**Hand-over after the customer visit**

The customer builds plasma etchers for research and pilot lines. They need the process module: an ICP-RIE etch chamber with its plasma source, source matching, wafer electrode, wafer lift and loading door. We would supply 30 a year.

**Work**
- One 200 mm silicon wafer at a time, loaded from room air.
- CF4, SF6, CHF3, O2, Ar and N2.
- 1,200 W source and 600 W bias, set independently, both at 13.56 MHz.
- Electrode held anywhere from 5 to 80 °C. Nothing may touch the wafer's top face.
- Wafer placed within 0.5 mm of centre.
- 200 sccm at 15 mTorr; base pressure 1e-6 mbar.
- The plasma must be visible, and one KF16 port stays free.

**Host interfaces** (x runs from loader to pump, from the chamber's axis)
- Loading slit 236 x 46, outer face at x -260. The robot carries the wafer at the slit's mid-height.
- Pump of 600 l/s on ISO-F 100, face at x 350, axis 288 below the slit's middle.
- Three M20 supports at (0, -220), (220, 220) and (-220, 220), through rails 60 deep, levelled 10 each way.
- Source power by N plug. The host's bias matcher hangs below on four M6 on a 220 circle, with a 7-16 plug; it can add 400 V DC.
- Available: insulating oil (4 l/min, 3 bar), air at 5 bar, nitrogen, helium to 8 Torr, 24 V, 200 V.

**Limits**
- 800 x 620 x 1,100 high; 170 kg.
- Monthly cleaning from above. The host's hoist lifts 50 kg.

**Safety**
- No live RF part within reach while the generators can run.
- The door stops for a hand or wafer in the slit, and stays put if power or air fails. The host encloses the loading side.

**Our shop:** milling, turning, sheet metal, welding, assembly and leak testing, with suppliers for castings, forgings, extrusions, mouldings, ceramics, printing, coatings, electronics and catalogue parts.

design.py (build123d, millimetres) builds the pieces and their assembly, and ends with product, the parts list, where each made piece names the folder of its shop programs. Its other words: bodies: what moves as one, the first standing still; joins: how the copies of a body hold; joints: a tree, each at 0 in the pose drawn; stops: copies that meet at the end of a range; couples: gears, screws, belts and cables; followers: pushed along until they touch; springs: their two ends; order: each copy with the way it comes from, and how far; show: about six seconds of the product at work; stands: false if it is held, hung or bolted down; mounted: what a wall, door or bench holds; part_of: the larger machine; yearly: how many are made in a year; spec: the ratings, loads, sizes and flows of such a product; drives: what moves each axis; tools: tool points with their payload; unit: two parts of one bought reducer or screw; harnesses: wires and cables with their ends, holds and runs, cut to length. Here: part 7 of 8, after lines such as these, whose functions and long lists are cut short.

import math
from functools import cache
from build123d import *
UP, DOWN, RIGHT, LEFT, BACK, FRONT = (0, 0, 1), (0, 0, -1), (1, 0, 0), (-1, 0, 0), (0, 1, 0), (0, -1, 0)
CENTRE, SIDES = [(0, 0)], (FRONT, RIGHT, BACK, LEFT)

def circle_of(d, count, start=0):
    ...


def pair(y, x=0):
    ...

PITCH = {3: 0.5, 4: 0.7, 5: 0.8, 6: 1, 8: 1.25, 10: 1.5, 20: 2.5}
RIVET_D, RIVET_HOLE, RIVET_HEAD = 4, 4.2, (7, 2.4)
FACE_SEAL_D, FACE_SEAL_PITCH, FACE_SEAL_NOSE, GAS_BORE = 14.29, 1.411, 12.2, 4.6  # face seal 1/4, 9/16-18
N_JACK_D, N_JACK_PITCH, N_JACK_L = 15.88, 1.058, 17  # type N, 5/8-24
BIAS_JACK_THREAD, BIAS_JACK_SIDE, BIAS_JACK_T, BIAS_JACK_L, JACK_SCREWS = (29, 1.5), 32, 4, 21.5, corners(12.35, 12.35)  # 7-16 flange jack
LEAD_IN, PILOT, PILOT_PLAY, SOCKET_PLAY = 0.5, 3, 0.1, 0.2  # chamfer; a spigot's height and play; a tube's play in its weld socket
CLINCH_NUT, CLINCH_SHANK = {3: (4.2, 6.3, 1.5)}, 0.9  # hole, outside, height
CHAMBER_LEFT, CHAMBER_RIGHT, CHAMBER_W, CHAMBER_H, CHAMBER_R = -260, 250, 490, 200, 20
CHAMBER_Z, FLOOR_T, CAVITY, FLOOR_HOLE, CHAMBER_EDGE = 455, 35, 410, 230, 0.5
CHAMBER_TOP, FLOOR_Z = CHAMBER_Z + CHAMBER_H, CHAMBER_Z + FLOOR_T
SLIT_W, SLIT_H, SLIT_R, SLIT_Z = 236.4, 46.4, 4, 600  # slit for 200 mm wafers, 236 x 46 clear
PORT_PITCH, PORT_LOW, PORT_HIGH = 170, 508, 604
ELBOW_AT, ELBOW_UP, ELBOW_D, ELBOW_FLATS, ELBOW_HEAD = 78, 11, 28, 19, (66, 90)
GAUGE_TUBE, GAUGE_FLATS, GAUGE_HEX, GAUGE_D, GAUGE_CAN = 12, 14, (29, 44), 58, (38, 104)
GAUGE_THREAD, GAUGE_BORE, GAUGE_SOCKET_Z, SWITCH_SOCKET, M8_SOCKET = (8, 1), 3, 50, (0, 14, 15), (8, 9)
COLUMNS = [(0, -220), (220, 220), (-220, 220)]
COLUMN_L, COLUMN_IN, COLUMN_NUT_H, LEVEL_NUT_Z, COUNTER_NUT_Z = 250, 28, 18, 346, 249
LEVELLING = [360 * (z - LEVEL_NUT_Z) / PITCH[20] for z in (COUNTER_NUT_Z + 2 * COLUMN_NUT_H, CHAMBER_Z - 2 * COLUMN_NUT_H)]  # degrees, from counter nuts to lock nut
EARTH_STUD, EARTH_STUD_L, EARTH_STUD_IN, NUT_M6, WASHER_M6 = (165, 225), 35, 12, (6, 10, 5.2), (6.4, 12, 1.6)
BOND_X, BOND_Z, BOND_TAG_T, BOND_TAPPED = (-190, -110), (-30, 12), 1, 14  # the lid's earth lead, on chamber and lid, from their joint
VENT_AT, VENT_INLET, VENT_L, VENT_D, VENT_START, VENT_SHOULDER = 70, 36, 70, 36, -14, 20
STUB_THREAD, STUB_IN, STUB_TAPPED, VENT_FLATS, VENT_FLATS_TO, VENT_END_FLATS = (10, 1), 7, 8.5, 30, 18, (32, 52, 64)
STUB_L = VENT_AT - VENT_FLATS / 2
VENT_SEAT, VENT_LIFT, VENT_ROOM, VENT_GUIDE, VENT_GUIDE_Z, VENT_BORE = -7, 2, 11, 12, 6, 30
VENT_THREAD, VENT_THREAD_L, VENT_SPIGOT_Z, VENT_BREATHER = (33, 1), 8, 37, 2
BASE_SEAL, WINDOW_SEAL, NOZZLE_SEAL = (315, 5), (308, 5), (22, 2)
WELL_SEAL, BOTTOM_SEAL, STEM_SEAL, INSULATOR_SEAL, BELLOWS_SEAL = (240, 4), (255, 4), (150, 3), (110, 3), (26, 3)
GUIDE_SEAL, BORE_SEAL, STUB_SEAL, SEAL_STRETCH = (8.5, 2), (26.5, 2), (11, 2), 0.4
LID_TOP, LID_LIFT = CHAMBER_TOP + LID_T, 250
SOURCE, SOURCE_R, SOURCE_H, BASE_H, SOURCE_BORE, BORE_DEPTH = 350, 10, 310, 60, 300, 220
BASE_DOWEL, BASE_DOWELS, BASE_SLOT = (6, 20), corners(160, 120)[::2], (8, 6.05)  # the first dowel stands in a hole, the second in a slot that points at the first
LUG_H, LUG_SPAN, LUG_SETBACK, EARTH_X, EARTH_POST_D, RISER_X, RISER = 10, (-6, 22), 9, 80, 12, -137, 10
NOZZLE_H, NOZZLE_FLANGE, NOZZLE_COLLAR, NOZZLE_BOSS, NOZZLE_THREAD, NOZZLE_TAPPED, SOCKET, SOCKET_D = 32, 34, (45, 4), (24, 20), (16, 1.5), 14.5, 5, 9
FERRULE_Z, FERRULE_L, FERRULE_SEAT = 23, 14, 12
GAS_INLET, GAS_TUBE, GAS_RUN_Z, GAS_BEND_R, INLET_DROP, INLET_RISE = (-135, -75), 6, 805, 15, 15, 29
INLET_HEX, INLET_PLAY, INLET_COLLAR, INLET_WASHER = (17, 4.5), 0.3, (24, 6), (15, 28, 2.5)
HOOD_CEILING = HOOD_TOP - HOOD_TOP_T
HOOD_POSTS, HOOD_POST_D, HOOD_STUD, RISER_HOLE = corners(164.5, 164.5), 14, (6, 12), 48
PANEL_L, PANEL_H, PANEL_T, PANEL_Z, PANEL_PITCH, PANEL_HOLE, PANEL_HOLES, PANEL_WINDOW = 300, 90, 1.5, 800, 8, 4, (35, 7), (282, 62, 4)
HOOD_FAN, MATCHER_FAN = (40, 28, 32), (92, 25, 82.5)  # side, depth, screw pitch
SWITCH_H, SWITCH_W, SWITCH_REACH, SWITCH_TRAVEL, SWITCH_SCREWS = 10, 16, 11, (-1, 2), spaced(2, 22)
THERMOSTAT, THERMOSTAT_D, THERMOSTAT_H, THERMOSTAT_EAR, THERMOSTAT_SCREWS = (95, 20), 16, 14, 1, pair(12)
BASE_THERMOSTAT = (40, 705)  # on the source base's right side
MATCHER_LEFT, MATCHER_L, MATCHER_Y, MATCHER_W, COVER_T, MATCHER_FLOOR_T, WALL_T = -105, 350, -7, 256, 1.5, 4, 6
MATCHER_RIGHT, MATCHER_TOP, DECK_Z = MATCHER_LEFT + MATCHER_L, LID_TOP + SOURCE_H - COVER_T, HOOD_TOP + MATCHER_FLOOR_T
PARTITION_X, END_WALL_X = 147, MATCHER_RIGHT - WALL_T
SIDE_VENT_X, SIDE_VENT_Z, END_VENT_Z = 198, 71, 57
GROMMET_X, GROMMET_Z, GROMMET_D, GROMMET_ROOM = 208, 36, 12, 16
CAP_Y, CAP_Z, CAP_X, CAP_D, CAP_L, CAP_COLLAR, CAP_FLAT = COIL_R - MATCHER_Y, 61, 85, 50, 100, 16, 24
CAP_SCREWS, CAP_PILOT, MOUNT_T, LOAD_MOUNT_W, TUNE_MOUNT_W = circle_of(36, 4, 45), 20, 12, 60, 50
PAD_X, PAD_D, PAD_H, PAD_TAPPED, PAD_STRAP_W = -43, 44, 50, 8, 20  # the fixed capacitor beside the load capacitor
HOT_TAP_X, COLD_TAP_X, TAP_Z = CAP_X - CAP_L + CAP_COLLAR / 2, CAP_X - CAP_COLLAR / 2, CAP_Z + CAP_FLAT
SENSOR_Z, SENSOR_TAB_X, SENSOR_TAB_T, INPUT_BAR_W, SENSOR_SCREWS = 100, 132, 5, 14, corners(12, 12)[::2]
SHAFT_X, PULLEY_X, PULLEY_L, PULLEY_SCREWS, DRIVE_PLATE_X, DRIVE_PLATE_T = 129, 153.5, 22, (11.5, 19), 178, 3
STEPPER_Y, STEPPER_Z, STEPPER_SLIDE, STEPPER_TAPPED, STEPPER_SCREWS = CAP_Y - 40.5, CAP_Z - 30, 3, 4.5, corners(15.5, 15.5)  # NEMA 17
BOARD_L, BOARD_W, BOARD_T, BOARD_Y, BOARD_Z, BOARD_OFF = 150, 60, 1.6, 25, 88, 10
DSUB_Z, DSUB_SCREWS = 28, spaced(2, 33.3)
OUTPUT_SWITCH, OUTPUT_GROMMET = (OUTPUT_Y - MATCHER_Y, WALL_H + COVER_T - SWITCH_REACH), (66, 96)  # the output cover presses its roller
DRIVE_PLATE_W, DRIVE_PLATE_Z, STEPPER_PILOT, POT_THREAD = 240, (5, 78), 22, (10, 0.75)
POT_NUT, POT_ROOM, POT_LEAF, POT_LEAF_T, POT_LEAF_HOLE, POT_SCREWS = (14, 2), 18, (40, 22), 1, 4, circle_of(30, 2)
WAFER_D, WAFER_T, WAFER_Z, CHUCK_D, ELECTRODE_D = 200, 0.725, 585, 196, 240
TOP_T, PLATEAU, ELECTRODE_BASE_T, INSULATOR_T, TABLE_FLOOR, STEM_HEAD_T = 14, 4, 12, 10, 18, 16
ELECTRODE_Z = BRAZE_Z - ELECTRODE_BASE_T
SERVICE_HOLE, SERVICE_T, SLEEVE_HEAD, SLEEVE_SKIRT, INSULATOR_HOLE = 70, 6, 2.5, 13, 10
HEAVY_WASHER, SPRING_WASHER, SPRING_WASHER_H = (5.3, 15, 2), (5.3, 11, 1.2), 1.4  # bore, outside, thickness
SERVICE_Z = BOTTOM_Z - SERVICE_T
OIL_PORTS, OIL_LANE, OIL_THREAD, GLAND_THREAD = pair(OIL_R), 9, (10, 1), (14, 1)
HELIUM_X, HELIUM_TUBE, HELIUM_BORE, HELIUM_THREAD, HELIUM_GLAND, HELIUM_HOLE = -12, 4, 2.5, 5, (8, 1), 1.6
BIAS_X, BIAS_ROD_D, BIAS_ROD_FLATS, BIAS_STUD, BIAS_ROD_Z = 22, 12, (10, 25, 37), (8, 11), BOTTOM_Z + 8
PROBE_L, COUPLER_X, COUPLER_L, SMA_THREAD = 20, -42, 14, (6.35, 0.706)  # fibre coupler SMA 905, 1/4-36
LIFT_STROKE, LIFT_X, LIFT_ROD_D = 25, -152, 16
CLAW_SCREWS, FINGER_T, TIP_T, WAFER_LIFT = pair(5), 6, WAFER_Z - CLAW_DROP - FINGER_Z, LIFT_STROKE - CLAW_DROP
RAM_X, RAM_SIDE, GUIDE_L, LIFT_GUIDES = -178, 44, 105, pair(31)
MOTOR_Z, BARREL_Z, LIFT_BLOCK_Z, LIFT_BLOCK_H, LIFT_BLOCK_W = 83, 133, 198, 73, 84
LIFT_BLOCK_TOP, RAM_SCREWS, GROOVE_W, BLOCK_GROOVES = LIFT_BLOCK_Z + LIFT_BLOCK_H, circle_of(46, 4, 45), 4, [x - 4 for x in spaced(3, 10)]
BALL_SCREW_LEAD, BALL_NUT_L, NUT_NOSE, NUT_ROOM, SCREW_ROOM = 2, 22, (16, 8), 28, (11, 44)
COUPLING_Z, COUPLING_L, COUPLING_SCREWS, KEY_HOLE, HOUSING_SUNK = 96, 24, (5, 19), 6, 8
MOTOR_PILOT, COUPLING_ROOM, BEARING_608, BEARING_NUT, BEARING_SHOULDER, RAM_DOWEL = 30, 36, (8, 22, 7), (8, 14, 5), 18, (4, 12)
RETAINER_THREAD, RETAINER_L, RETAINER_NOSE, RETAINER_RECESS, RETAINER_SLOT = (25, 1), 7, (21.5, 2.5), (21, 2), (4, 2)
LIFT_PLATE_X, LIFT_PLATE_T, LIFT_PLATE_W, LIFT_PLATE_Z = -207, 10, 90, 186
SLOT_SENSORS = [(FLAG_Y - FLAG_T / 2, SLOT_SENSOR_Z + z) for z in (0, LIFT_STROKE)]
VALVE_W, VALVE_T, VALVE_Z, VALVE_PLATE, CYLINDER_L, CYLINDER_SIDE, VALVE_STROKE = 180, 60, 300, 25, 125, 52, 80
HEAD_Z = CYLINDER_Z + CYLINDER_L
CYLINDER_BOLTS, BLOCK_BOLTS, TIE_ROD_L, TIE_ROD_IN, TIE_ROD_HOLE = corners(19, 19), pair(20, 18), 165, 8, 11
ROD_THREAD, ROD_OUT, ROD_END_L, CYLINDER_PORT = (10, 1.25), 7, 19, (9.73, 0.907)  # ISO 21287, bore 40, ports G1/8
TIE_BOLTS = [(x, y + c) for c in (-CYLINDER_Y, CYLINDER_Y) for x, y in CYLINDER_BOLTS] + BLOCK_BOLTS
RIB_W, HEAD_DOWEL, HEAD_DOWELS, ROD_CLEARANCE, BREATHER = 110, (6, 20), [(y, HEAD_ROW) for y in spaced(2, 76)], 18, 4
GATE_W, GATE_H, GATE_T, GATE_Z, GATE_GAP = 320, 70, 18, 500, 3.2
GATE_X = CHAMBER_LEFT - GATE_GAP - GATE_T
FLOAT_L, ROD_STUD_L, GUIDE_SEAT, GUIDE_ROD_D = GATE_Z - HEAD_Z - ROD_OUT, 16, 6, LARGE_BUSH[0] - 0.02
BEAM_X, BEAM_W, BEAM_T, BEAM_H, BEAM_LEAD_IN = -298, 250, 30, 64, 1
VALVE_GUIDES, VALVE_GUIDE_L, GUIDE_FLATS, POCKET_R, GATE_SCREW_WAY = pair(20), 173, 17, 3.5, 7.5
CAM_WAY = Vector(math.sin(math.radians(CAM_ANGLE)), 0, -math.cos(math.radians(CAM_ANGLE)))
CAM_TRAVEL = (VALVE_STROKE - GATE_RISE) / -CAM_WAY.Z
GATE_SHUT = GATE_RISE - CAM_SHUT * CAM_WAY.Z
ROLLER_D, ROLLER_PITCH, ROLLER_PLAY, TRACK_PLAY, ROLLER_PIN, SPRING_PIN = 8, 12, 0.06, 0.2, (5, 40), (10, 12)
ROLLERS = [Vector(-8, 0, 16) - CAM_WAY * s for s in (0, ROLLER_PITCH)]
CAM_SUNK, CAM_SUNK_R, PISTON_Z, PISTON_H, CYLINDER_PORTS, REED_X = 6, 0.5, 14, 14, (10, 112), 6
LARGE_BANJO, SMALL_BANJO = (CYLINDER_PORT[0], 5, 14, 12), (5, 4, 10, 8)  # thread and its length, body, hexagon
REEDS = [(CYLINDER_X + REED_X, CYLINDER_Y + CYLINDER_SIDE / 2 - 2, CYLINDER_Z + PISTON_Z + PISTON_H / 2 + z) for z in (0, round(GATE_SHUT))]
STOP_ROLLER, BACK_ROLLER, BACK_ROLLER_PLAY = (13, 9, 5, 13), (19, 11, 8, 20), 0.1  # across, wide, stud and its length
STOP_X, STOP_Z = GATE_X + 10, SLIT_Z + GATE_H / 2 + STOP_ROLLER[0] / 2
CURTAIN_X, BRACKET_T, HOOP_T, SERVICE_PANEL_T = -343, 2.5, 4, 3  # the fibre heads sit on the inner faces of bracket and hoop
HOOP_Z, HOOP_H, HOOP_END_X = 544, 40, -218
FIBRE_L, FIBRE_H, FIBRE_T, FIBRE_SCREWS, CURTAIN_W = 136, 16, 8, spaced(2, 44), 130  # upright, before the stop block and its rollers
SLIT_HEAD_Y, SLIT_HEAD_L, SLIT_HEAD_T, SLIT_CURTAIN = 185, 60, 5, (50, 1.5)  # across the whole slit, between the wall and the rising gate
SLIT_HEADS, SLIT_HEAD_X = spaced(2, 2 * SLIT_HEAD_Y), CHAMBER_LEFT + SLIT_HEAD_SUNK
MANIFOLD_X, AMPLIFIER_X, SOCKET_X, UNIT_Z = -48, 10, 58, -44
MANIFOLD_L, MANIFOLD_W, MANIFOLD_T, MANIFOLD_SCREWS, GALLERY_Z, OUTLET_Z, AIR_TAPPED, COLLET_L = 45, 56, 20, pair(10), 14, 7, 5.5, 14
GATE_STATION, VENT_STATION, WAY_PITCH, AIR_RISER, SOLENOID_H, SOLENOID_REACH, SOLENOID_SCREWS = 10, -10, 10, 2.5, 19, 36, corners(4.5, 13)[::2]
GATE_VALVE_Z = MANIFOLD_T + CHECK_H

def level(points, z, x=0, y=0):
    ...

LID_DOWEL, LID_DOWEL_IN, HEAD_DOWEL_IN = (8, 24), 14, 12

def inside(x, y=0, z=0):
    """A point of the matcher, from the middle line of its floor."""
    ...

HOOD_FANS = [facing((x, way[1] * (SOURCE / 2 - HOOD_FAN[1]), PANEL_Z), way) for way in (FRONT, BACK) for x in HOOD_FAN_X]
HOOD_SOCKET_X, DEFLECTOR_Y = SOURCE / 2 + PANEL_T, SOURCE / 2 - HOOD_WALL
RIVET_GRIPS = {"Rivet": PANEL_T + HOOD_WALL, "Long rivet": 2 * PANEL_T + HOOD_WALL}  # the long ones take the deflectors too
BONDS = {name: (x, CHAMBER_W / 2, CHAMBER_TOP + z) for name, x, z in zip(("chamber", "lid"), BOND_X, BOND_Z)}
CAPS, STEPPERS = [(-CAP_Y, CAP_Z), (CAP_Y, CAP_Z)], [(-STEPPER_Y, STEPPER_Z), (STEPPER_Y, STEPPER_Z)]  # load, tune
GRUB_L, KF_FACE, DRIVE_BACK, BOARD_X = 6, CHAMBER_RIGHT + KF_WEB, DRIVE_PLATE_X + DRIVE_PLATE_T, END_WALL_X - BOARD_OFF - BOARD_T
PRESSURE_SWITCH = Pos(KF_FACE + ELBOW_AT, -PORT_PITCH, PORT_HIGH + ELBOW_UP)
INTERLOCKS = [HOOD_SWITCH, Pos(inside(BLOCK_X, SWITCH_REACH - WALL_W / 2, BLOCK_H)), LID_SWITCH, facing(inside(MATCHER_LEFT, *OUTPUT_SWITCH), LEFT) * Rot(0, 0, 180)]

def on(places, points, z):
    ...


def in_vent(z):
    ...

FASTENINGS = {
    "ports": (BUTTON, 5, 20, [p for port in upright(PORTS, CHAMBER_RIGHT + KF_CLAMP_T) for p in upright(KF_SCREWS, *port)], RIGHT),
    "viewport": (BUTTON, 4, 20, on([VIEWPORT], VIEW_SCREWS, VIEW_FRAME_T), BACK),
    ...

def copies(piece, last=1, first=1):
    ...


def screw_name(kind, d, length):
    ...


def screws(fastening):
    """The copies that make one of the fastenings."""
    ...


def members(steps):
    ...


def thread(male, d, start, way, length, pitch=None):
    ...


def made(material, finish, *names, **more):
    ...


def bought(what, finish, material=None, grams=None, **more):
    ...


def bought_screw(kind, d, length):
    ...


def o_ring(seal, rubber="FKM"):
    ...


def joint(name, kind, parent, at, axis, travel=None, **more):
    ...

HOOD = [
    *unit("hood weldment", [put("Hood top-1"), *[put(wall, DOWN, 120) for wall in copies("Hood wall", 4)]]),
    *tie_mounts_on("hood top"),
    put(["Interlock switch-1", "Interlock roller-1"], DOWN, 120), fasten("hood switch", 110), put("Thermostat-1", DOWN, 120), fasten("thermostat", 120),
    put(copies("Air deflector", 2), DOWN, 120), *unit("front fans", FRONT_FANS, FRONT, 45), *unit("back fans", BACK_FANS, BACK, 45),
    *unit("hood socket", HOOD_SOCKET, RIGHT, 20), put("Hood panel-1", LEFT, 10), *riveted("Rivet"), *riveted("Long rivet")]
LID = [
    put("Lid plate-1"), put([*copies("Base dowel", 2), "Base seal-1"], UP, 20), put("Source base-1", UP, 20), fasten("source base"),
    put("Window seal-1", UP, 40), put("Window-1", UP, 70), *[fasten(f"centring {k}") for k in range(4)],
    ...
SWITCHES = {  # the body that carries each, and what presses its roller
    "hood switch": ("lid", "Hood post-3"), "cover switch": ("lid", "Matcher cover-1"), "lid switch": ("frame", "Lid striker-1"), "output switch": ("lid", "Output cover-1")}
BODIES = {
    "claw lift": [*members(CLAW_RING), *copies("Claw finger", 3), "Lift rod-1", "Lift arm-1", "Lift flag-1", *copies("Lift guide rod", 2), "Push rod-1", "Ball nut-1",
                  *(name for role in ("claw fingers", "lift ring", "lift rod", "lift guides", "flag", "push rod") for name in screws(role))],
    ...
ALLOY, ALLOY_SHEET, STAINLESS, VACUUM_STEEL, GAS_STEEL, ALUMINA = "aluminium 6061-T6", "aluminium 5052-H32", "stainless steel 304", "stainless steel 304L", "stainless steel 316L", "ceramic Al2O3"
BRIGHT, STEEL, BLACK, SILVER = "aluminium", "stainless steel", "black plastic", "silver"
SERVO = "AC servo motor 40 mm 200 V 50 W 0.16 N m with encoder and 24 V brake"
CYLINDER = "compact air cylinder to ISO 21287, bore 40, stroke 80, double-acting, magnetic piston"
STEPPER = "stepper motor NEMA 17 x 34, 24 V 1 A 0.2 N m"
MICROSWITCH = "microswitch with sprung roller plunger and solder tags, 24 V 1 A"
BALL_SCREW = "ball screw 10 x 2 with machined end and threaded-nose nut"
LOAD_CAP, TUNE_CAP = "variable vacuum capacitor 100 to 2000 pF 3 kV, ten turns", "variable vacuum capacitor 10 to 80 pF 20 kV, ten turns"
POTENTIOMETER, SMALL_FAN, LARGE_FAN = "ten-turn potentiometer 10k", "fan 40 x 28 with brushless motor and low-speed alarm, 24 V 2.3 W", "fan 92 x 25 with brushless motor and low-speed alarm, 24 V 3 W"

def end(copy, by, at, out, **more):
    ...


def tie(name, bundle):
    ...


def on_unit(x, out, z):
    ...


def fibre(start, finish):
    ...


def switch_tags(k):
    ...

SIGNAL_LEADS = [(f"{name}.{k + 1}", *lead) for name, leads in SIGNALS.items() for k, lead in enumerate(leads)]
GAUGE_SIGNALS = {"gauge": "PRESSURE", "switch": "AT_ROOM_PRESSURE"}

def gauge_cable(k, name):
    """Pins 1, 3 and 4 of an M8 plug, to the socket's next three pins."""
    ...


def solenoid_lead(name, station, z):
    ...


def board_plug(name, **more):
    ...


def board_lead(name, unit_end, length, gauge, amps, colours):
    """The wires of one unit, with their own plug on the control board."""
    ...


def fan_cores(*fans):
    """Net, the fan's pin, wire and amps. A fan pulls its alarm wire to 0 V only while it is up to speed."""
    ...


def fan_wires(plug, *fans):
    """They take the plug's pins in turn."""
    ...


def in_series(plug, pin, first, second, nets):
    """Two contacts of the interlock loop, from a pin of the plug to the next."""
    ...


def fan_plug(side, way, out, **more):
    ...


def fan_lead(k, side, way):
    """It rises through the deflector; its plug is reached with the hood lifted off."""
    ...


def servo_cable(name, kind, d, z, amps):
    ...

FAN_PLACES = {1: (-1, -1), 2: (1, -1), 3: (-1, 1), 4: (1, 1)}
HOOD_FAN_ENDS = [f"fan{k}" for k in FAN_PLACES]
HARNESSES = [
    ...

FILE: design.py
    {"name": "Curtain fibres",
     "ends": {**{name: end(f"Fibre head-{k}", "lead", (CURTAIN_X + FIBRE_T / 2, FIBRE_L / 2, z), BACK) for k, name, z in ((1, "receiver", HOOP_Z), (2, "sender", STOP_Z))},
              **{name: end(f"Slit fibre head-{k + 1}", "lead", (SLIT_HEAD_X - SLIT_HEAD_T + 1.3, SLIT_HEADS[k], SLIT_Z - SLIT_HEAD_L / 2), DOWN) for k, name in enumerate(("slit sender", "slit receiver"))},
              **{channel + name: end("Fibre amplifier-1", "spring", on_unit(AMPLIFIER_X + x, out, -24), DOWN) for channel, x in (("", -2.5), ("slit ", 2.5)) for name, out in (("in", 22), ("out", 28))}},
     "holds": {**{name: tie(f"fibres {name}", 2.2) for name in ("top", "high")}, **{name: tie(f"fibres {name}", 5.4) for name in ("low", "under", "back")},
               **{name: {"by": "tape", "on": "Sensor hoop-1", "at": (CURTAIN_X + off, y, HOOP_Z + z), "along": BACK}
                  for name, off, y, z in (("hoop front", 1.2, -135, -14), ("hoop middle", -1, 0, -HOOP_H / 2 - 1.2), ("hoop", 2.2, 140, 0))},
               "fork": {"at": (-12, 238, 337), "along": RIGHT}},
     "runs": [["sender", 143, (-312, 120, 660), "top", 82, "high", 130, "low", 110, (-235, 187, 435), "under", 115, "back", 143, "fork"],
              ["receiver", 73, "hoop", 135, "low"], ["slit sender", 135, (-302, -SLIT_HEAD_Y, HOOP_Z - 14), "hoop front", 136, (CURTAIN_X + 2, -60, HOOP_Z - HOOP_H / 2), "hoop middle", 143, (CURTAIN_X + 2, 60, HOOP_Z - HOOP_H / 2), "hoop"], ["slit receiver", 101, "low"],
              ["fork", 69, "in"], ["fork", 67, "out"], ["fork", 73, "slit in"], ["fork", 71, "slit out"]],
     "cables": [fibre(channel + start, channel + finish) for channel in ("", "slit ") for start, finish in (("out", "sender"), ("receiver", "in"))]},
    {"name": "Probe fibre", "after": screws("stem")[-1],
     "ends": {"probe": end("Temperature probe-1", "lead", (0, 0, ELECTRODE_Z - PROBE_L), DOWN), "coupler": end("Fibre coupler-1", "SMA", (COUPLER_X, 0, SERVICE_Z + COUPLER_L), UP)},
     "runs": [["probe", 345, (-35, 25, 440), (-52, 30, 330), "coupler"]], "cables": [fibre("probe", "coupler")]},

    {"name": "Signals",
     "ends": {"socket": end("Module socket-1", "solder", on_unit(SOCKET_X, -14, 0), FRONT,
                            pins={str(k + 1): on_unit(SOCKET_X + x, -14, z) for k, (x, z) in enumerate(circle_of(18, 15) + circle_of(10.5, 9) + pair(1.8))}),
              "gate": solenoid_lead("Gate", GATE_STATION, GATE_VALVE_Z), "vent": solenoid_lead("Vent", VENT_STATION, MANIFOLD_T),
              "gauge": end("Vacuum gauge-1", "M8 4", (KF_FACE + GAUGE_SOCKET_Z, GAUGE_D / 2 + M8_SOCKET[1] - PORT_PITCH, PORT_LOW), BACK, exit=DOWN, keyed="marked sleeve"),
              "switch": end("Pressure switch-1", "M8 4", on([PRESSURE_SWITCH * Pos(SWITCH_SOCKET)], [(0, M8_SOCKET[1])], 0)[0], BACK, keyed="marked sleeve"),
              "curtain": end("Fibre amplifier-1", "lead", on_unit(AMPLIFIER_X, 12, -24), DOWN),
              "lid": switch_tags(3),
              **{f"reed{k + 1}": end(f"Reed switch-{k + 1}", "lead", (x, y + 2, z), BACK) for k, (x, y, z) in enumerate(REEDS)},
              **{f"slot{k + 1}": end(f"Slot sensor-{k + 1}", "lead", (LIFT_PLATE_X + 12, y + 6.5, z), BACK) for k, (y, z) in enumerate(SLOT_SENSORS)}},
     "holds": {"panel": {"at": (0, 162, 415), "along": RIGHT}, "back": tie("signals back", 6), "left": tie("signals left", 6), "plate": tie("slot sensors", 4),
               "fork": {"at": (-236, 95, 446), "along": BACK}, "under": tie("lid under", 3), "wall": tie("lid wall", 3),
               "valves": {"at": (-38, 190, 350), "along": BACK}, **{name: tie(name, 8.4) for name in ("gauges back", "gauges middle", "gauges fork")}, "gauges wall": tie("gauges wall", 4.2)},
     "runs": [{"via": via, "cover": "sleeve"} for via in (
         ["socket", 95, "panel", 130, "back", 140, "left", 26, "fork"], ["socket", 125, (110, 160, 425), "under", 110, "wall", 120, "lid"],
         ["panel", 100, (-34, 164, 385), "valves"], ["valves", 70, "gate"], ["valves", 60, "vent"], ["panel", 120, (30, 170, 375), (30, 195, 362), "curtain"],
         ["fork", 150, (-255, 100, 400), (-280, 118, 350), "reed1"], ["fork", 85, (-258, 100, 435), (-278, 115, 425), "reed2"],
         ["fork", 100, (-205, 65, 410), "plate"], ["plate", 75, "slot1"], ["plate", 60, "slot2"])] + [
         ["socket", 140, "gauges back", 120, "gauges middle", 110, "gauges fork", 125, "gauge"], ["gauges fork", 145, (262, -95, 452), "gauges wall", 150, "switch"]],
     "wires": [[net, f"socket.{k + 1}", lead, f"AWG26 {colour}", amps] for k, (lead, net, colour, amps) in enumerate(SIGNAL_LEADS)],
     "cables": [gauge_cable(k, name) for k, name in enumerate(GAUGE_SIGNALS)]},
    servo_cable("Lift motor power", "6x0.5 screened servo cable with brake pair", 7, MOTOR_Z - 38, 1), servo_cable("Lift encoder", "6x0.14 screened encoder cable", 5.5, MOTOR_Z - 66, 0.2),
    *[board_lead(f"{name} motor", end(f"Stepper case-{k}", "lead", inside(DRIVE_BACK + 8, side * STEPPER_Y, STEPPER_Z + 21), UP), 55, 26, 1, "black green blue red")
      for k, side, name in ((1, -1, "Load"), (2, 1, "Tune"))],
    *[board_lead(f"{name} position", end(f"Potentiometer case-{k}", "solder", inside(DRIVE_BACK + 12, side * (CAP_Y - 11), CAP_Z), (0, -side, 0), row=RIGHT, pitch=4), 75, 28, 0.01, "red white black")
      for k, side, name in ((1, -1, "Load"), (2, 1, "Tune"))],
    board_lead("RF sensor", end("RF sensor-1", "lead", inside(DRIVE_BACK + 8, 16 - CAP_Y, SENSOR_Z + 6), BACK), 70, 28, 0.01, "white black yellow"),
    board_lead("Host", end("Control socket-1", "solder", inside(END_WALL_X - 4, 0, DSUB_Z), LEFT, row=BACK, pitch=2.74), 60, 24, 1.5, "red black green yellow white grey"),
    {"name": "Matcher fan and switch", "after": "Interlock switch-2",
     "ends": {"board": board_plug("Matcher fan and switch", fitted_in_place=True), "fan": end("Matcher fan frame-1", "lead", inside(MATCHER_LEFT + 18, -MATCHER_FAN[0] / 2, 28), FRONT),
              "switch": switch_tags(2), "output": switch_tags(4)},
     "holds": {"drive": tie("matcher drive", 3), "right": tie("matcher right", 3), "fork": tie("matcher left", 3), "floor": tie("matcher output", 2), "wall": tie("matcher wall", 2)},
     "runs": [{"via": via, "cover": "twisted"} for via in (
         ["board", 90, inside(195, 12, 95), "drive", 125, inside(DRIVE_PLATE_X, 2, GROMMET_Z), inside(PARTITION_X, 0, GROMMET_Z), "right", 130, "fork"], ["fork", 80, "fan"], ["fork", 105, "switch"],
         ["fork", 75, "floor", 60, "wall", 130, inside(MATCHER_LEFT + 14, 56, 82), *[inside(MATCHER_LEFT + x, *OUTPUT_GROMMET) for x in (WALL_T + 2, -2)], "output"])],
     "wires": [*fan_wires("board", "fan"), *in_series("board", 4, "switch", "output", ("FANS_RUN", "MATCHER_SHUT", "INTERLOCK_OUT"))]},
    {"name": "Hood fans and switch", "after": "@matcher",
     "ends": {"board": board_plug("Hood fans and switch", fitted_in_place=True), "hood": end("Control socket-2", "D-sub 15", (HOOD_SOCKET_X + 7, 0, PANEL_Z), RIGHT, row=UP),
              "thermostat": end("Thermostat-2", "spade 4.8", (SOURCE / 2 + THERMOSTAT_H - 2, BASE_THERMOSTAT[0], BASE_THERMOSTAT[1] + THERMOSTAT_D / 2), UP, row=BACK, pitch=8)},
     "holds": {"drive": tie("hood drive", 3), "fork": {"at": (GROMMET_X, 0, HOOD_CEILING - 12), "along": DOWN}},
     "runs": [{"via": via, "cover": "twisted"} for via in (
         ["board", 66, inside(202, -4, 90), "drive", 95, inside(DRIVE_BACK + 8, 0, DSUB_Z - 6), (GROMMET_X, 0, DECK_Z + 5), "fork"], ["fork", 80, "hood"], ["fork", 140, "thermostat"])],
     "wires": [*[[net, f"board.{pin}", f"hood.{pin}", *wire] for pin, (net, _, *wire) in enumerate(fan_cores(*HOOD_FAN_ENDS), 1)],
               ["INTERLOCK_IN", "board.13", "hood.13", "AWG28 white", 0.1], ["HOOD_COOL", "hood.14", "thermostat.1", "AWG22 grey", 0.1], ["INTERLOCK_LINK", "thermostat.2", "board.14", "AWG22 violet", 0.1]]},
    {"name": "Hood inside", "after": HOOD[-1]["put"][-1],
     "ends": {"socket": end("Control socket-2", "solder", (HOOD_SOCKET_X - WALL_T - 4, 0, PANEL_Z), LEFT, row=UP, pitch=1.8), "switch": switch_tags(1),
              "thermostat": end("Thermostat-1", "solder", (THERMOSTAT[0] + THERMOSTAT_D / 2, THERMOSTAT[1], HOOD_CEILING - THERMOSTAT_H + 2), RIGHT, row=BACK, pitch=5),
              **{f"fan{k}": fan_plug(*place, RIGHT, mates=f"Hood fan {k}.plug") for k, place in FAN_PLACES.items()}},
     "holds": {"fork": {"at": (135, 0, HOOD_CEILING - 25), "along": UP}, **{name: tie(f"hood {name}", 3) for name in ("right front", "front", "right back", "back")}},
     "runs": [{"via": via, "cover": "twisted"} for via in (
         ["socket", 50, "fork"], ["fork", 80, "right front", 85, "front"], ["fork", 70, "right back", 85, "back"], ["right back", 95, "switch"], ["fork", 45, "thermostat"],
         *[["front" if k < 3 else "back", 70, f"fan{k}"] for k in FAN_PLACES])],
     "wires": [*fan_wires("socket", *HOOD_FAN_ENDS), *in_series("socket", 13, "switch", "thermostat", ("INTERLOCK_IN", "HOOD_SHUT", "HOOD_COOL"))]},
    *[fan_lead(k, *place) for k, place in FAN_PLACES.items()],
    {"name": "Lid earth",
     "ends": {name: end(screws(f"{name} bond")[0], "ring M5", at, DOWN, row=BACK) for name, at in BONDS.items()},
     "runs": [["chamber", 380, (sum(BOND_X) / 2, CHAMBER_W / 2 + 12, CHAMBER_Z), "lid"]], "wires": [["PE", "chamber.1", "lid.1", "4 mm2 flex green-yellow"]]},
]

product = {
    "name": "ICP-RIE etch chamber module",
    "yearly": 30,
    "part_of": "ICP-RIE plasma etching system",
    "stands": False,
    "mounted": copies("Levelling column", 3),
    "pieces": {
        **made(ALLOY, BRIGHT, "Chamber", threads=[thread(False, 6, (*EARTH_STUD, 0), UP, EARTH_STUD_IN + 2)]),
        **made(ALLOY, BRIGHT, "Lid plate", "Table", "Electrode top", "Service plate", "Lift ring", "Claw post", "Lift arm", "Lift block", "Lift plate", "Lift foot",
               "Valve foot", "Gate", "Spring lug", "Stop block", "Interlock block", "Load mount", "Lid striker", "Viewport frame", "Air manifold"),
        **made(ALLOY, "#303134 anodised aluminium", "Valve block", "Lift barrel"),
        **made(ALLOY, "#a3aabf anodised aluminium", "Source base", threads=[thread(False, 6, p, DOWN, 14) for p in level(HOOD_POSTS, BASE_H)]),
        **made(ALLOY, BRIGHT, "Motor housing", threads=[thread(False, RETAINER_THREAD[0], (0, 0, COUPLING_ROOM), UP, RETAINER_L - 2 * RETAINER_THREAD[1], RETAINER_THREAD[1])]),
        **made(STAINLESS, STEEL, "Bearing retainer", threads=[thread(True, RETAINER_THREAD[0], (0, 0, 0), UP, RETAINER_L - RETAINER_NOSE[1], RETAINER_THREAD[1])]),
        **made(ALLOY, BRIGHT, "Hood post", threads=[thread(True, 6, (0, 0, 0), DOWN, 12)]),
        **made(ALLOY, BRIGHT, "Electrode base", threads=[thread(False, BIAS_STUD[0], (BIAS_X, 0, 0), UP, ELECTRODE_BASE_T)]),
        **made(ALLOY, BRIGHT, "Valve head", threads=[thread(False, 5, p, UP, TIE_ROD_IN + 1) for p in level(TIE_BOLTS, 0)]),
        **made(ALLOY, BRIGHT, "Gate beam", threads=[thread(False, ROD_THREAD[0], p, UP, ROD_STUD_L + 3, ROD_THREAD[1]) for p in level(VALVE_GUIDES, GUIDE_SEAT)]),
        **made("nickel alloy Kovar", "nickel", "Nozzle ferrule", threads=[thread(True, NOZZLE_THREAD[0], (0, 0, 0), UP, FERRULE_L, NOZZLE_THREAD[1])]),
        **made(ALLOY, BRIGHT, "Vent cylinder", threads=[thread(False, VENT_THREAD[0], (0, 0, VENT_SHOULDER), UP, VENT_THREAD_L + 0.5, VENT_THREAD[1])]),
        **made(ALLOY_SHEET, BRIGHT, "Pump screen", "Window clamp", "Valve cover", "Matcher floor", "Output wall", "Partition", "Connector wall", "Drive plate", "Air deflector"),
        **made(ALLOY_SHEET, "#7d8190 anodised aluminium", "Hood wall"),
        **made(ALLOY_SHEET, "#a3a7b6 anodised aluminium", "Hood top", "Hood panel", "Socket panel", "Fan panel", "Output cover"),
        **made(ALLOY_SHEET, "#f6f5f0 paint", "Matcher cover", "Access plate"),
        **made(VACUUM_STEEL, "#8b8e92 stainless steel", "Well top flange", "Well tube", "Well bottom flange", "Port tube", "Port flange", "Bottom plate", "Stem tube", "Stem head"),
        **made(GAS_STEEL, STEEL, "Lift rod", "Bellows", "Bellows flange", "Gas line", "Vent plunger"),
        **made(GAS_STEEL, STEEL, "Vent body", threads=[
            thread(True, FACE_SEAL_D, (0, 0, VENT_START - PILOT), DOWN, VENT_INLET + VENT_START - 7.8, FACE_SEAL_PITCH),
            thread(True, VENT_THREAD[0], (0, 0, VENT_SHOULDER), UP, VENT_THREAD_L, VENT_THREAD[1]), thread(False, STUB_THREAD[0], (-VENT_FLATS / 2, 0, 0), RIGHT, STUB_TAPPED, STUB_THREAD[1])]),
        **made(GAS_STEEL, STEEL, "Vent stub", threads=[thread(True, STUB_THREAD[0], (0, 0, STUB_L), UP, STUB_IN, STUB_THREAD[1])]),
        **made(GAS_STEEL, STEEL, "Switch stub", threads=[thread(True, GAUGE_THREAD[0], (0, 0, GAUGE_HEX[1]), UP, STUB_IN, GAUGE_THREAD[1])]),
        **made(GAS_STEEL, STEEL, "Switch elbow", threads=[
            thread(False, GAUGE_THREAD[0], (0, 0, GAUGE_HEX[1]), UP, STUB_TAPPED, GAUGE_THREAD[1]), thread(False, STUB_THREAD[0], (0, ELBOW_UP, ELBOW_AT), FRONT, STUB_TAPPED, STUB_THREAD[1])]),
        **made(GAS_STEEL, STEEL, "Gas nozzle", threads=[thread(False, NOZZLE_THREAD[0], (0, 0, 0), UP, NOZZLE_TAPPED, NOZZLE_THREAD[1])]),
        **made(GAS_STEEL, STEEL, "Gas inlet", threads=[thread(True, FACE_SEAL_D, (0, 0, INLET_HEX[1] + PILOT), UP, INLET_RISE - INLET_HEX[1] - 7.8, FACE_SEAL_PITCH)]),
        **made(STAINLESS, STEEL, "Scanner bracket", "Sensor hoop", "Service panel", "Lift flag", "Viewport screen", "Potentiometer leaf"),
        **made("crystal sapphire", "clear", "Viewport pane"),  # fluorine would cloud quartz
        **made("PC", "clear", "Viewport filter"),
        **made("silicone", "#b5482f rubber", "Viewport gasket"),
        **made("stainless steel 420", STEEL, "Lift guide rod", "Push rod", "Gate cam", "Cam roller"),
        **made("stainless steel 420", STEEL, "Valve guide rod", threads=[thread(True, ROD_THREAD[0], (0, 0, GUIDE_SEAT), UP, ROD_STUD_L, ROD_THREAD[1])]),
        **made("stainless spring steel 301", STEEL, "Gate spring", "Vent spring"),
        **made(ALUMINA, "#f1ede2 ceramic", "Window", "Insulator", "Claw finger", "Nozzle cap", "Chuck arrestor", "Line arrestor"),
        **made(ALUMINA, "#d8c6e0 ceramic", "Edge ring"),
        **made("PTFE", "white plastic", "Coil sleeve", "Window cushion", "Output bush"),
        **made("PEEK", "#c2ae8c plastic", "Screw sleeve", "Rod bush", "Tune mount", "Drive shaft", "Coil comb", "Ring guide"),
        **made("PCTFE", "white plastic", "Vent tip"),
        **made("PFA", "white plastic", "Oil tube", "Helium tube"),
        **made("copper", SILVER, "Source coil", "Link bar", "Pad strap", "Coil lug", "Earth post", "Earth strap", "RF riser", "Input bar", "Output rod"),
        **made("copper", SILVER, "Bias rod", threads=[thread(True, BIAS_STUD[0], (0, 0, 0), UP, BIAS_STUD[1])]),
        **made("FR4", "green plastic", "Control board"),
        **{screw_name(*kind): bought_screw(*kind) for *kind, _, _ in FASTENINGS.values()},
        "Levelling column": bought(f"ROD M20x{COLUMN_L}", "blackened steel"),
        "Nut M20": bought("ISO4032 M20", "blackened steel"),
        "Tie rod": bought(f"ROD M5x{TIE_ROD_L}", STEEL),
        "Earth stud": bought(f"ROD M6x{EARTH_STUD_L}", STEEL, STAINLESS),
        "Nut M6": bought("ISO4032 M6", STEEL, STAINLESS),
        "Washer M6": bought("ISO7089 M6", STEEL, STAINLESS),
        "Inlet washer": bought("ISO7089 M14", STEEL, STAINLESS),
        "Heavy washer M5": bought("heavy washer {} x {} x {}, DIN 7349".format(*HEAVY_WASHER), STEEL, STAINLESS, 2.4),
        "Spring washer M5": bought("conical spring washer {} x {} x {}, DIN 6796".format(*SPRING_WASHER), STEEL, "stainless spring steel 301", 0.7),
        "Nut M5": bought("ISO4032 M5", STEEL),
        "Lock nut M3": bought("ISO10511 M3", STEEL),
        "Nut M3": bought("ISO4032 M3", STEEL),
        **{name: bought(f"RIVET {RIVET_D}x{grip:g}", BRIGHT, ALLOY_SHEET) for name, grip in RIVET_GRIPS.items()},
        **{f"Clinch nut M{d}": bought(f"CLINCH M{d}", STEEL) for d in CLINCH_NUT},
        "Bearing nut": bought("bearing lock nut M8x1 with set screw", "blackened steel", "steel C45", 5, threads=[thread(False, 8, (0, 0, 0), UP, BEARING_NUT[2], 1)]),
        "Inlet nut": bought("bulkhead nut 9/16-18", STEEL, STAINLESS, 6, threads=[thread(False, FACE_SEAL_D, (0, 0, 0), UP, 5, FACE_SEAL_PITCH)]),
        **{name: bought("ISO2338 {}x{}".format(*size), STEEL) for name, size in (
            ("Lid dowel", LID_DOWEL), ("Base dowel", BASE_DOWEL), ("Valve dowel", HEAD_DOWEL), ("Barrel dowel", RAM_DOWEL), ("Spring pin", SPRING_PIN))},
        "Roller pin": bought("hardened pull dowel pin {} x {}, DIN 7979".format(*ROLLER_PIN), STEEL, "stainless steel 420", 6),
        "Small wiper": bought("metal-cased rod wiper 10 x 14 x 4", "black rubber", "rubber NBR", 1),
        "Large wiper": bought("metal-cased rod wiper 20 x 26 x 4", "black rubber", "rubber NBR", 2),
        "Small banjo elbow": bought("push-in banjo elbow M5, for hose 4", "nickel", "brass C360", 8, threads=[thread(True, 5, (0, 0, 0), DOWN, 4)]),
        **{f"Banjo {kind}": bought(f"push-in banjo {kind} G1/8, for hose 4", "nickel", "brass C360", grams, threads=[thread(True, CYLINDER_PORT[0], (0, 0, 0), DOWN, LARGE_BANJO[1], CYLINDER_PORT[1])])
           for kind, grams in (("elbow", 20), ("tee", 24))},
        "Contact band": bought("louvred contact band for a pin of 7, silvered", SILVER, "beryllium copper", 0.8, flexible=True),
        "Temperature probe": bought("fibre-optic temperature probe M5 with sprung tip, 0 to 150 C", "#c2ae8c plastic", "PEEK", 2, threads=[thread(True, 5, (0, 0, 0), UP, ELECTRODE_BASE_T - 4)]),
        "Fibre coupler": bought("bulkhead fibre coupler SMA 905", STEEL, STAINLESS, 6, threads=[thread(True, SMA_THREAD[0], (0, 0, 0), UP, COUPLER_L, SMA_THREAD[1])]),
        "RF gasket": bought("conductive RF gasket ring, hollow cord 5, silver-aluminium filled", "#b9b4a4 rubber", "silicone", 45),
        "Hood gasket": bought("self-adhesive RF gasket strip 3 x 1.5, conductive fabric over foam", "#8f918f plastic", "foam", 0.5),
        "Small bush": bought("sintered bronze bush 10 x 14 x 16", "bronze", "sintered bronze", 8),
        "Large bush": bought("sintered bronze bush 20 x 26 x 30", "bronze", "sintered bronze", 43),
        **{f"Screw bearing {ring}": bought("BEARING 608", "steel") for ring in ("inner", "outer")},
        **{f"Shaft bearing {ring}": bought("BEARING 626", "steel") for ring in ("inner", "outer")},
        "Well seal": o_ring(WELL_SEAL), "Bottom seal": o_ring(BOTTOM_SEAL), "Stem seal": o_ring(STEM_SEAL), "Insulator seal": o_ring(INSULATOR_SEAL), "Bellows seal": o_ring(BELLOWS_SEAL),
        "Base seal": o_ring(BASE_SEAL), "KF seal": o_ring((18, 5)), "Window seal": o_ring(WINDOW_SEAL, "FFKM"), "Nozzle seal": o_ring(NOZZLE_SEAL, "FFKM"),
        "Vent stub seal": o_ring(STUB_SEAL), "Vent stem seal": o_ring(GUIDE_SEAL), "Vent cylinder seal": o_ring(BORE_SEAL), "Switch stub seal": o_ring(GUIDE_SEAL), "Elbow seal": o_ring(STUB_SEAL),
        "Viewport seal": bought("O-ring 77 x 3, laid in its oval groove", "black rubber", "rubber FKM", 3),
        "Lid seal": bought("O-ring 535 x 5, laid in its square groove", "black rubber", "rubber FKM", 62),
        "Gate seal": bought("slit valve seal ring, cord 3.5, bonded in its groove", "black rubber", "rubber FKM", 11),
        "Wafer": bought("silicon wafer 200 mm", "#8d8f9e plastic", "crystal silicon", 53, prop=True),
        "KF ring": bought("KF16 centring ring", STEEL, STAINLESS, 4),
        "KF clamp half": bought("half of a KF16 bulkhead clamp", BRIGHT, ALLOY, 18),
        "KF blank": bought("KF16 blank flange", STEEL, STAINLESS, 20),
        "Vacuum gauge": bought("capacitance vacuum gauge 1 Torr, KF16, 24 V 1 W", "#ecebe6 paint", STAINLESS, 340),
        "Pressure switch": bought("digital pressure switch, -1 to 1 bar, 24 V 1 W", "#ecebe6 plastic", "PBT-GF30", 45, threads=[thread(True, 10, (0, 0, 0), DOWN, 7, 1)]),
        "Oil fitting": bought("push-in fitting M10x1 with seal, for tube 8", STEEL, GAS_STEEL, 20, threads=[thread(True, 10, (0, 0, 0), UP, 8, 1)]),
        "Oil gland": bought("bored-through clamping gland M14x1, for tube 8", STEEL, GAS_STEEL, 24, threads=[thread(True, GLAND_THREAD[0], (0, 0, 0), UP, SERVICE_T, GLAND_THREAD[1])]),
        "Helium fitting": bought("push-in vacuum fitting M5 with seal, for tube 4", STEEL, GAS_STEEL, 7, threads=[thread(True, HELIUM_THREAD, (0, 0, 0), UP, 8)]),
        "Helium gland": bought("bored-through clamping gland M8x1, for tube 4", STEEL, GAS_STEEL, 9, threads=[thread(True, HELIUM_GLAND[0], (0, 0, 0), UP, SERVICE_T, HELIUM_GLAND[1])]),
        "Bias jack": bought("7-16 jack 50 ohm, four-hole flange", SILVER, "brass C360", 95, hosted=True, threads=[
            thread(True, BIAS_JACK_THREAD[0], (0, 0, BIAS_JACK_L), DOWN, 11, BIAS_JACK_THREAD[1])]),  # the host's plug screws on
        "Ball screw": bought(BALL_SCREW, "steel", "bearing steel 100Cr6", 55, threads=[thread(True, 8, (0, 0, -7), DOWN, 5, 1)]),
        "Ball nut": bought(BALL_SCREW, "steel", "bearing steel 100Cr6", 65, threads=[thread(True, 16, (0, 0, BALL_NUT_L), UP, 8, 1)]),
        **{name: bought(f"flexible beam coupling 20 x 24, bores {bores}", BRIGHT, ALLOY, 17, threads=[thread(False, 3, (0, 10, z), FRONT, 6) for z in COUPLING_SCREWS])
           for name, bores in (("Coupling", "8 and 6"), ("Capacitor coupling", "6 and 6"))},
        "Lift motor case": bought(SERVO, BRIGHT, ALLOY, 510),
        "Lift motor shaft": bought(SERVO, "steel", "steel C45", 21),
        "Slot sensor": bought("slot photo sensor, gap 5, 24 V 0.4 W", BLACK, "PBT-GF30", 4),
        "Cylinder barrel": bought(CYLINDER, BRIGHT, ALLOY, 480, threads=[thread(False, CYLINDER_PORT[0], (CYLINDER_SIDE / 2, 0, z), LEFT, AIR_TAPPED, CYLINDER_PORT[1]) for z in CYLINDER_PORTS]),
        "Cylinder rod": bought(CYLINDER, "chrome", STAINLESS, 300, threads=[thread(True, ROD_THREAD[0], (0, 0, CYLINDER_L + ROD_OUT), UP, ROD_END_L, ROD_THREAD[1])]),
        "Floating joint": bought("self-aligning rod coupler M10x1.25", "blackened steel", "steel C45", 85, threads=[
            thread(False, ROD_THREAD[0], (0, 0, 0), UP, ROD_END_L + 2, ROD_THREAD[1]), thread(True, ROD_THREAD[0], (0, 0, FLOAT_L), UP, ROD_STUD_L, ROD_THREAD[1])]),
        "Reed switch": bought("clip-in reed switch for a cylinder's groove, 24 V", BLACK, "PA6", 3),
        **{name: bought(f"sealed stainless cam follower {d} x {wide}, stud M{stud_d}", STEEL, "stainless steel 440C", grams, threads=[thread(True, stud_d, (0, 0, 0), DOWN, length)])
           for name, (d, wide, stud_d, length), grams in (("Stop roller", STOP_ROLLER, 11), ("Back roller", BACK_ROLLER, 30))},
        "Fibre head": bought(f"through-beam fibre array head, curtain {CURTAIN_W} wide", "#55575c plastic", "ABS", 25, threads=[thread(False, 3, (x, 0, 0), UP, FIBRE_T) for x in FIBRE_SCREWS]),
        "Slit fibre head": bought(f"flat through-beam fibre array head, curtain {SLIT_CURTAIN[0]} wide", "#55575c plastic", "ABS", 8),
        "Fibre amplifier": bought("two-channel fibre sensor amplifier, output on while both are lit, 24 V 1 W", BLACK, "PC", 25),
        "Gate solenoid valve": bought("5/3 exhaust-centre solenoid valve with its sub-base seal, 24 V 1 W", "#d9d9d4 plastic", "PBT-GF30", 55),
        "Vent solenoid valve": bought("3/2 normally shut solenoid valve with its sub-base seal, 24 V 1 W", "#d9d9d4 plastic", "PBT-GF30", 45),
        "Air fitting": bought("push-in fitting M5 with hexagon socket, for hose 4", "nickel", "brass C360", 5, threads=[thread(True, 5, (0, 0, 0), DOWN, 4)]),
        "Pilot check": bought("sandwich plate with two pilot-operated check valves, release buttons and its seal", BRIGHT, ALLOY, 35),
        "Gate throttle": bought("one-way flow control M5 for a valve's port, swivelling, for hose 4", "nickel", "brass C360", 14, threads=[thread(True, 5, (0, 0, 0), DOWN, 4)]),
        "Silencer": bought("sintered silencer M5", "bronze", "sintered bronze", 3, threads=[thread(True, 5, (0, 0, 0), DOWN, 4)]),
        "Module socket": bought("flange socket MIL-DTL-26482, shell 16, 26 pins", "nickel", ALLOY, 30),
        "Tie mount": bought("cable tie mount for an M3 screw", "white plastic", "PA6", 0.7),
        "Hood fan frame": bought(SMALL_FAN, BLACK, "PBT-GF30", 32),
        "Hood fan rotor": bought(SMALL_FAN, BLACK, "PBT-GF30", 20),
        "Matcher fan frame": bought(LARGE_FAN, BLACK, "PBT-GF30", 60),
        "Matcher fan rotor": bought(LARGE_FAN, BLACK, "PBT-GF30", 35),
        "Interlock switch": bought(MICROSWITCH, BLACK, "PBT-GF30", 6),
        "Interlock roller": bought(MICROSWITCH, STEEL, STAINLESS, 2),
        "Thermostat": bought("bimetal thermostat 24 V 1 A, opens at 70 C", BLACK, "PPS-GF40", 5),
        **{f"{name} capacitor": bought(what, "#f1ede2 ceramic", ALUMINA, 620, threads=[
            *(thread(False, 4, p, DOWN, 10) for p in level(CAP_SCREWS, 0)), thread(False, 6, (0, 0, -CAP_L), UP, 11),
            *(thread(False, 5, (0, CAP_FLAT, x - CAP_X), FRONT, 11) for x in (HOT_TAP_X, COLD_TAP_X))]) for name, what in (("Load", LOAD_CAP), ("Tune", TUNE_CAP))},
        "Pad capacitor": bought("fixed vacuum capacitor 1000 pF 3 kV", "#f1ede2 ceramic", ALUMINA, 280, threads=[thread(False, 5, (0, 0, z), way, PAD_TAPPED) for z, way in ((0, UP), (PAD_H, DOWN))]),
        "Load capacitor shaft": bought(LOAD_CAP, STEEL, STAINLESS, 9),
        "Tune capacitor shaft": bought(TUNE_CAP, STEEL, STAINLESS, 9),
        "RF sensor": bought("in-line RF phase and magnitude sensor 13.56 MHz, N jack", "nickel", ALLOY, 190, hosted=True, threads=[
            *(thread(False, 3, p, DOWN, 8) for p in level(SENSOR_SCREWS, 0)), thread(False, 5, (0, TAP_Z + LUG_H - SENSOR_Z, SENSOR_TAB_X - END_WALL_X), FRONT, SENSOR_TAB_T),
            thread(True, N_JACK_D, (0, 0, WALL_T + N_JACK_L), DOWN, 11, N_JACK_PITCH)]),  # the host's plug screws on
        "Large pulley": bought("timing pulley, pitch 2, 60 teeth, bore 6", BRIGHT, ALLOY, 32, threads=[thread(False, 3, (0, 8, z), FRONT, 5) for z in PULLEY_SCREWS]),
        "Small pulley": bought("timing pulley, pitch 2, 20 teeth, bore 5", BRIGHT, ALLOY, 9, threads=[thread(False, 3, (0, 8, PULLEY_SCREWS[0]), FRONT, 5.5)]),
        "Belt": bought("timing belt, pitch 2, 92 teeth, 6 wide", "black rubber", "rubber CR", 2),
        "Drive spacer": bought("hexagon spacer M4 x 25", STEEL, STAINLESS, 8, threads=[thread(True, 4, (0, 0, 0), DOWN, WALL_T), thread(False, 4, (0, 0, DRIVE_PLATE_X - PARTITION_X - WALL_T), DOWN, 8)]),
        "Board spacer": bought("hexagon spacer M3 x 10", STEEL, STAINLESS, 2, threads=[thread(True, 3, (0, 0, 0), DOWN, WALL_T), thread(False, 3, (0, 0, BOARD_OFF), DOWN, 6)]),
        "Stepper case": bought(STEPPER, "black paint", ALLOY, 215, threads=[thread(False, 3, p, DOWN, STEPPER_TAPPED) for p in level(STEPPER_SCREWS, 0)]),
        "Stepper shaft": bought(STEPPER, "steel", "steel C45", 7),
        "Potentiometer case": bought(POTENTIOMETER, "#2b5fa8 plastic", "PBT-GF30", 17, threads=[thread(True, 10, (0, 0, 0), UP, 4, 0.75)]),
        "Potentiometer shaft": bought(POTENTIOMETER, "steel", STAINLESS, 5),

        "Potentiometer nut": bought("panel nut M10x0.75", "nickel", "brass C360", 1.5, threads=[thread(False, POT_THREAD[0], (0, 0, 0), UP, POT_NUT[1], POT_THREAD[1])]),
        "Control socket": bought("D-sub panel plug, 15 pins, with feed-through filters of 4.7 nF", "nickel", "steel DC01", 9),
        "Jack post": bought("D-sub jack post 4-40, stud M3", "nickel", "brass C360", 1, threads=[thread(True, 3, (0, 0, 0), DOWN, WALL_T)]),
        "Grommet": bought("grommet for a hole of 12 in 4 mm", "black rubber", "rubber EPDM", 1),
    },
    "bodies": {"frame": ["Chamber-1"], "lid": [name for name in members(LID) if not any(name in body for body in BODIES.values())], **BODIES},
    "joins": [
        *[[a + "-1", b + "-1", "weld"] for a, b in (  # TIG; the gas line is welded orbitally, the bellows by microplasma
            ("Well tube", "Well top flange"), ("Well tube", "Well bottom flange"), ("Well tube", "Port tube"), ("Port tube", "Port flange"), ("Stem tube", "Bottom plate"), ("Stem tube", "Stem head"),
            ("Gas line", "Gas nozzle"), ("Gas line", "Gas inlet"), ("Bellows", "Bellows flange"))],  # the bellows' lower end is welded to the lift rod too
        *[[f"Hood wall-{k}", other, "weld"] for k in range(1, 5) for other in ("Hood top-1", f"Hood wall-{k % 4 + 1}")],
        ["Electrode top-1", "Electrode base-1", "braze"], ["Nozzle ferrule-1", "Nozzle cap-1", "braze"],
        *[[lug, "Source coil-1", "solder"] for lug in copies("Coil lug", 2)],  # silver brazed by torch
        *[[dowel, "Chamber-1", "press"] for dowel in (*copies("Lid dowel", 2), *copies("Valve dowel", 2))],
        *[[dowel, "Lid plate-1", "press"] for dowel in copies("Base dowel", 2)],
        *[[dowel, "Motor housing-1", "press"] for dowel in copies("Barrel dowel", 2)],
        *[[pin, "Gate beam-1", "press"] for pin in (*copies("Roller pin", 4), "Spring pin-1")],
        *[[bush, "Lift block-1", "press"] for bush in (*copies("Small bush", 4), "Large bush-1", *copies("Small wiper", 2), "Large wiper-1")],
        *[[wiper, "Valve head-1", "press"] for wiper in copies("Large wiper", 3, 2)],
        *[[f"Large bush-{k}", "Valve block-1" if k < 4 else "Valve head-1", "press"] for k in range(2, 6)],
        *[[gasket, "Source base-1", "glue"] for gasket in copies("Hood gasket", 4)],
        *[[nut, "Matcher cover-1", "press"] for nut in copies("Clinch nut M3", 3)],
        *[[ring, "Partition-1", "press"] for ring in copies("Shaft bearing outer", 2)],
        ["Rod bush-1", "Bellows flange-1", "press"], ["Contact band-1", "Bias rod-1", "snap"], ["Output bush-1", "Output wall-1", "press"], ["Vent tip-1", "Vent plunger-1", "press"],
        ["Line arrestor-1", "Helium tube-1", "press"],  # the tube is warmed to 150 C, and shrinks onto the pin
        *[[f"{line} tube-{k}", f"{line} {holder}-{k}", "press"] for line, k in (("Oil", 1), ("Oil", 2), ("Helium", 1)) for holder in ("fitting", "gland")],  # gripped all round by the fitting's collet and the gland's ferrule
        *[[switch, "Cylinder barrel-2", "clamp"] for switch in copies("Reed switch", 2)],
        *[[f"KF clamp half-{k}", flanged, "clamp"] for k, flanged in enumerate(2 * ("Vacuum gauge-1", "Switch stub-1", "Vent stub-1", "KF blank-1"), 1)],
        ["Gate seal-1", "Gate-1", "glue"],  # with a vacuum-grade adhesive, so that it stays in the upright groove
        ["Edge ring-1", "Table-1", "rests"], ["Well seal-1", "Well top flange-1", "rests"], ["Lid seal-1", "Chamber-1", "rests"], ["RF gasket-1", "Chamber-1", "rests"],
    ],
    "joints": [
        joint("claw lift", "slide", "frame", (RAM_X, 0, LIFT_BLOCK_TOP), UP, (0, LIFT_STROKE)),
        joint("wafer", "slide", "frame", (0, 0, WAFER_Z), UP, (0, WAFER_LIFT), loose=True),  # it lies on the electrode until the claws pick it up
        joint("lift screw", "hinge", "frame", (RAM_X, 0, BARREL_Z), UP),
        joint("gate lift", "slide", "frame", (BEAM_X, 0, HEAD_Z), UP, (0, GATE_SHUT)),
        joint("gate clamp", "slide", "gate lift", tuple(ROLLERS[0] + Vector(GATE_X, 0, GATE_Z)), tuple(CAM_WAY), (0, CAM_TRAVEL)),  # cam and stop rollers turn as it goes
        joint("vent valve", "slide", "frame", in_vent(VENT_SEAT), FRONT, (0, VENT_LIFT)),
        joint("lid", "slide", "frame", (0, 0, CHAMBER_TOP), UP, (0, LID_LIFT), loose=True),  # it lies on its seal and two dowels, and the host's hoist lifts it off
        *[joint(name, "slide", SWITCHES[name][0], on([place], CENTRE, SWITCH_H / 2)[0], tuple(-place.y_axis.direction), SWITCH_TRAVEL) for name, place in zip(SWITCHES, INTERLOCKS)],
        *[joint(name, "hinge", "lid", inside(PARTITION_X, *at), RIGHT, (-1800, 1800)) for name, at in zip(("load", "tune"), CAPS)],
        *[joint(f"{name} motor", "hinge", "lid", inside(DRIVE_BACK, *at), RIGHT) for name, at in zip(("load", "tune"), STEPPERS)],
        *[joint(f"hood fan {k + 1}", "hinge", "lid", tuple(place.position), BACK) for k, place in enumerate(HOOD_FANS)],
        joint("matcher fan", "hinge", "lid", inside(MATCHER_LEFT + WALL_T, 0, END_VENT_Z), RIGHT),
        *[joint(f"levelling nut {k + 1}", "screw", "frame", at, UP, LEVELLING, pitch=PITCH[20]) for k, at in enumerate(level(COLUMNS, LEVEL_NUT_Z))],
    ],
    "stops": [
        {"joint": "claw lift", "at": 0, "between": ["Ball nut-1", "Lift barrel-1"]},
        {"joint": "claw lift", "at": LIFT_STROKE, "between": ["Ball nut-1", "Lift block-1"]},
        {"joint": "gate lift", "at": 0, "between": ["Cylinder rod-1", "Cylinder barrel-1"]},
        {"joint": "gate lift", "at": GATE_SHUT, "between": ["Gate-1", "Chamber-1"]},
        {"joint": "gate clamp", "at": 0, "between": ["Gate cam-1", "Cam roller-1"]},
        {"joint": "gate clamp", "at": CAM_TRAVEL, "between": ["Gate cam-1", "Cam roller-2"]},
        {"joint": "vent valve", "at": 0, "between": ["Vent tip-1", "Vent body-1"]},
        {"joint": "vent valve", "at": VENT_LIFT, "between": ["Vent plunger-1", "Vent cylinder-1"]},
        *[{"joint": name, "at": at, "between": [f"Interlock roller-{k}", f"Interlock switch-{k}"]} for k, name in enumerate(SWITCHES, 1) for at in SWITCH_TRAVEL],
        *[{"joint": f"levelling nut {k}", "at": at, "between": [f"Nut M20-{k + 3}", f"Nut M20-{k + other}"]} for k in (1, 2, 3) for at, other in zip(LEVELLING, (6, 0))],
    ],
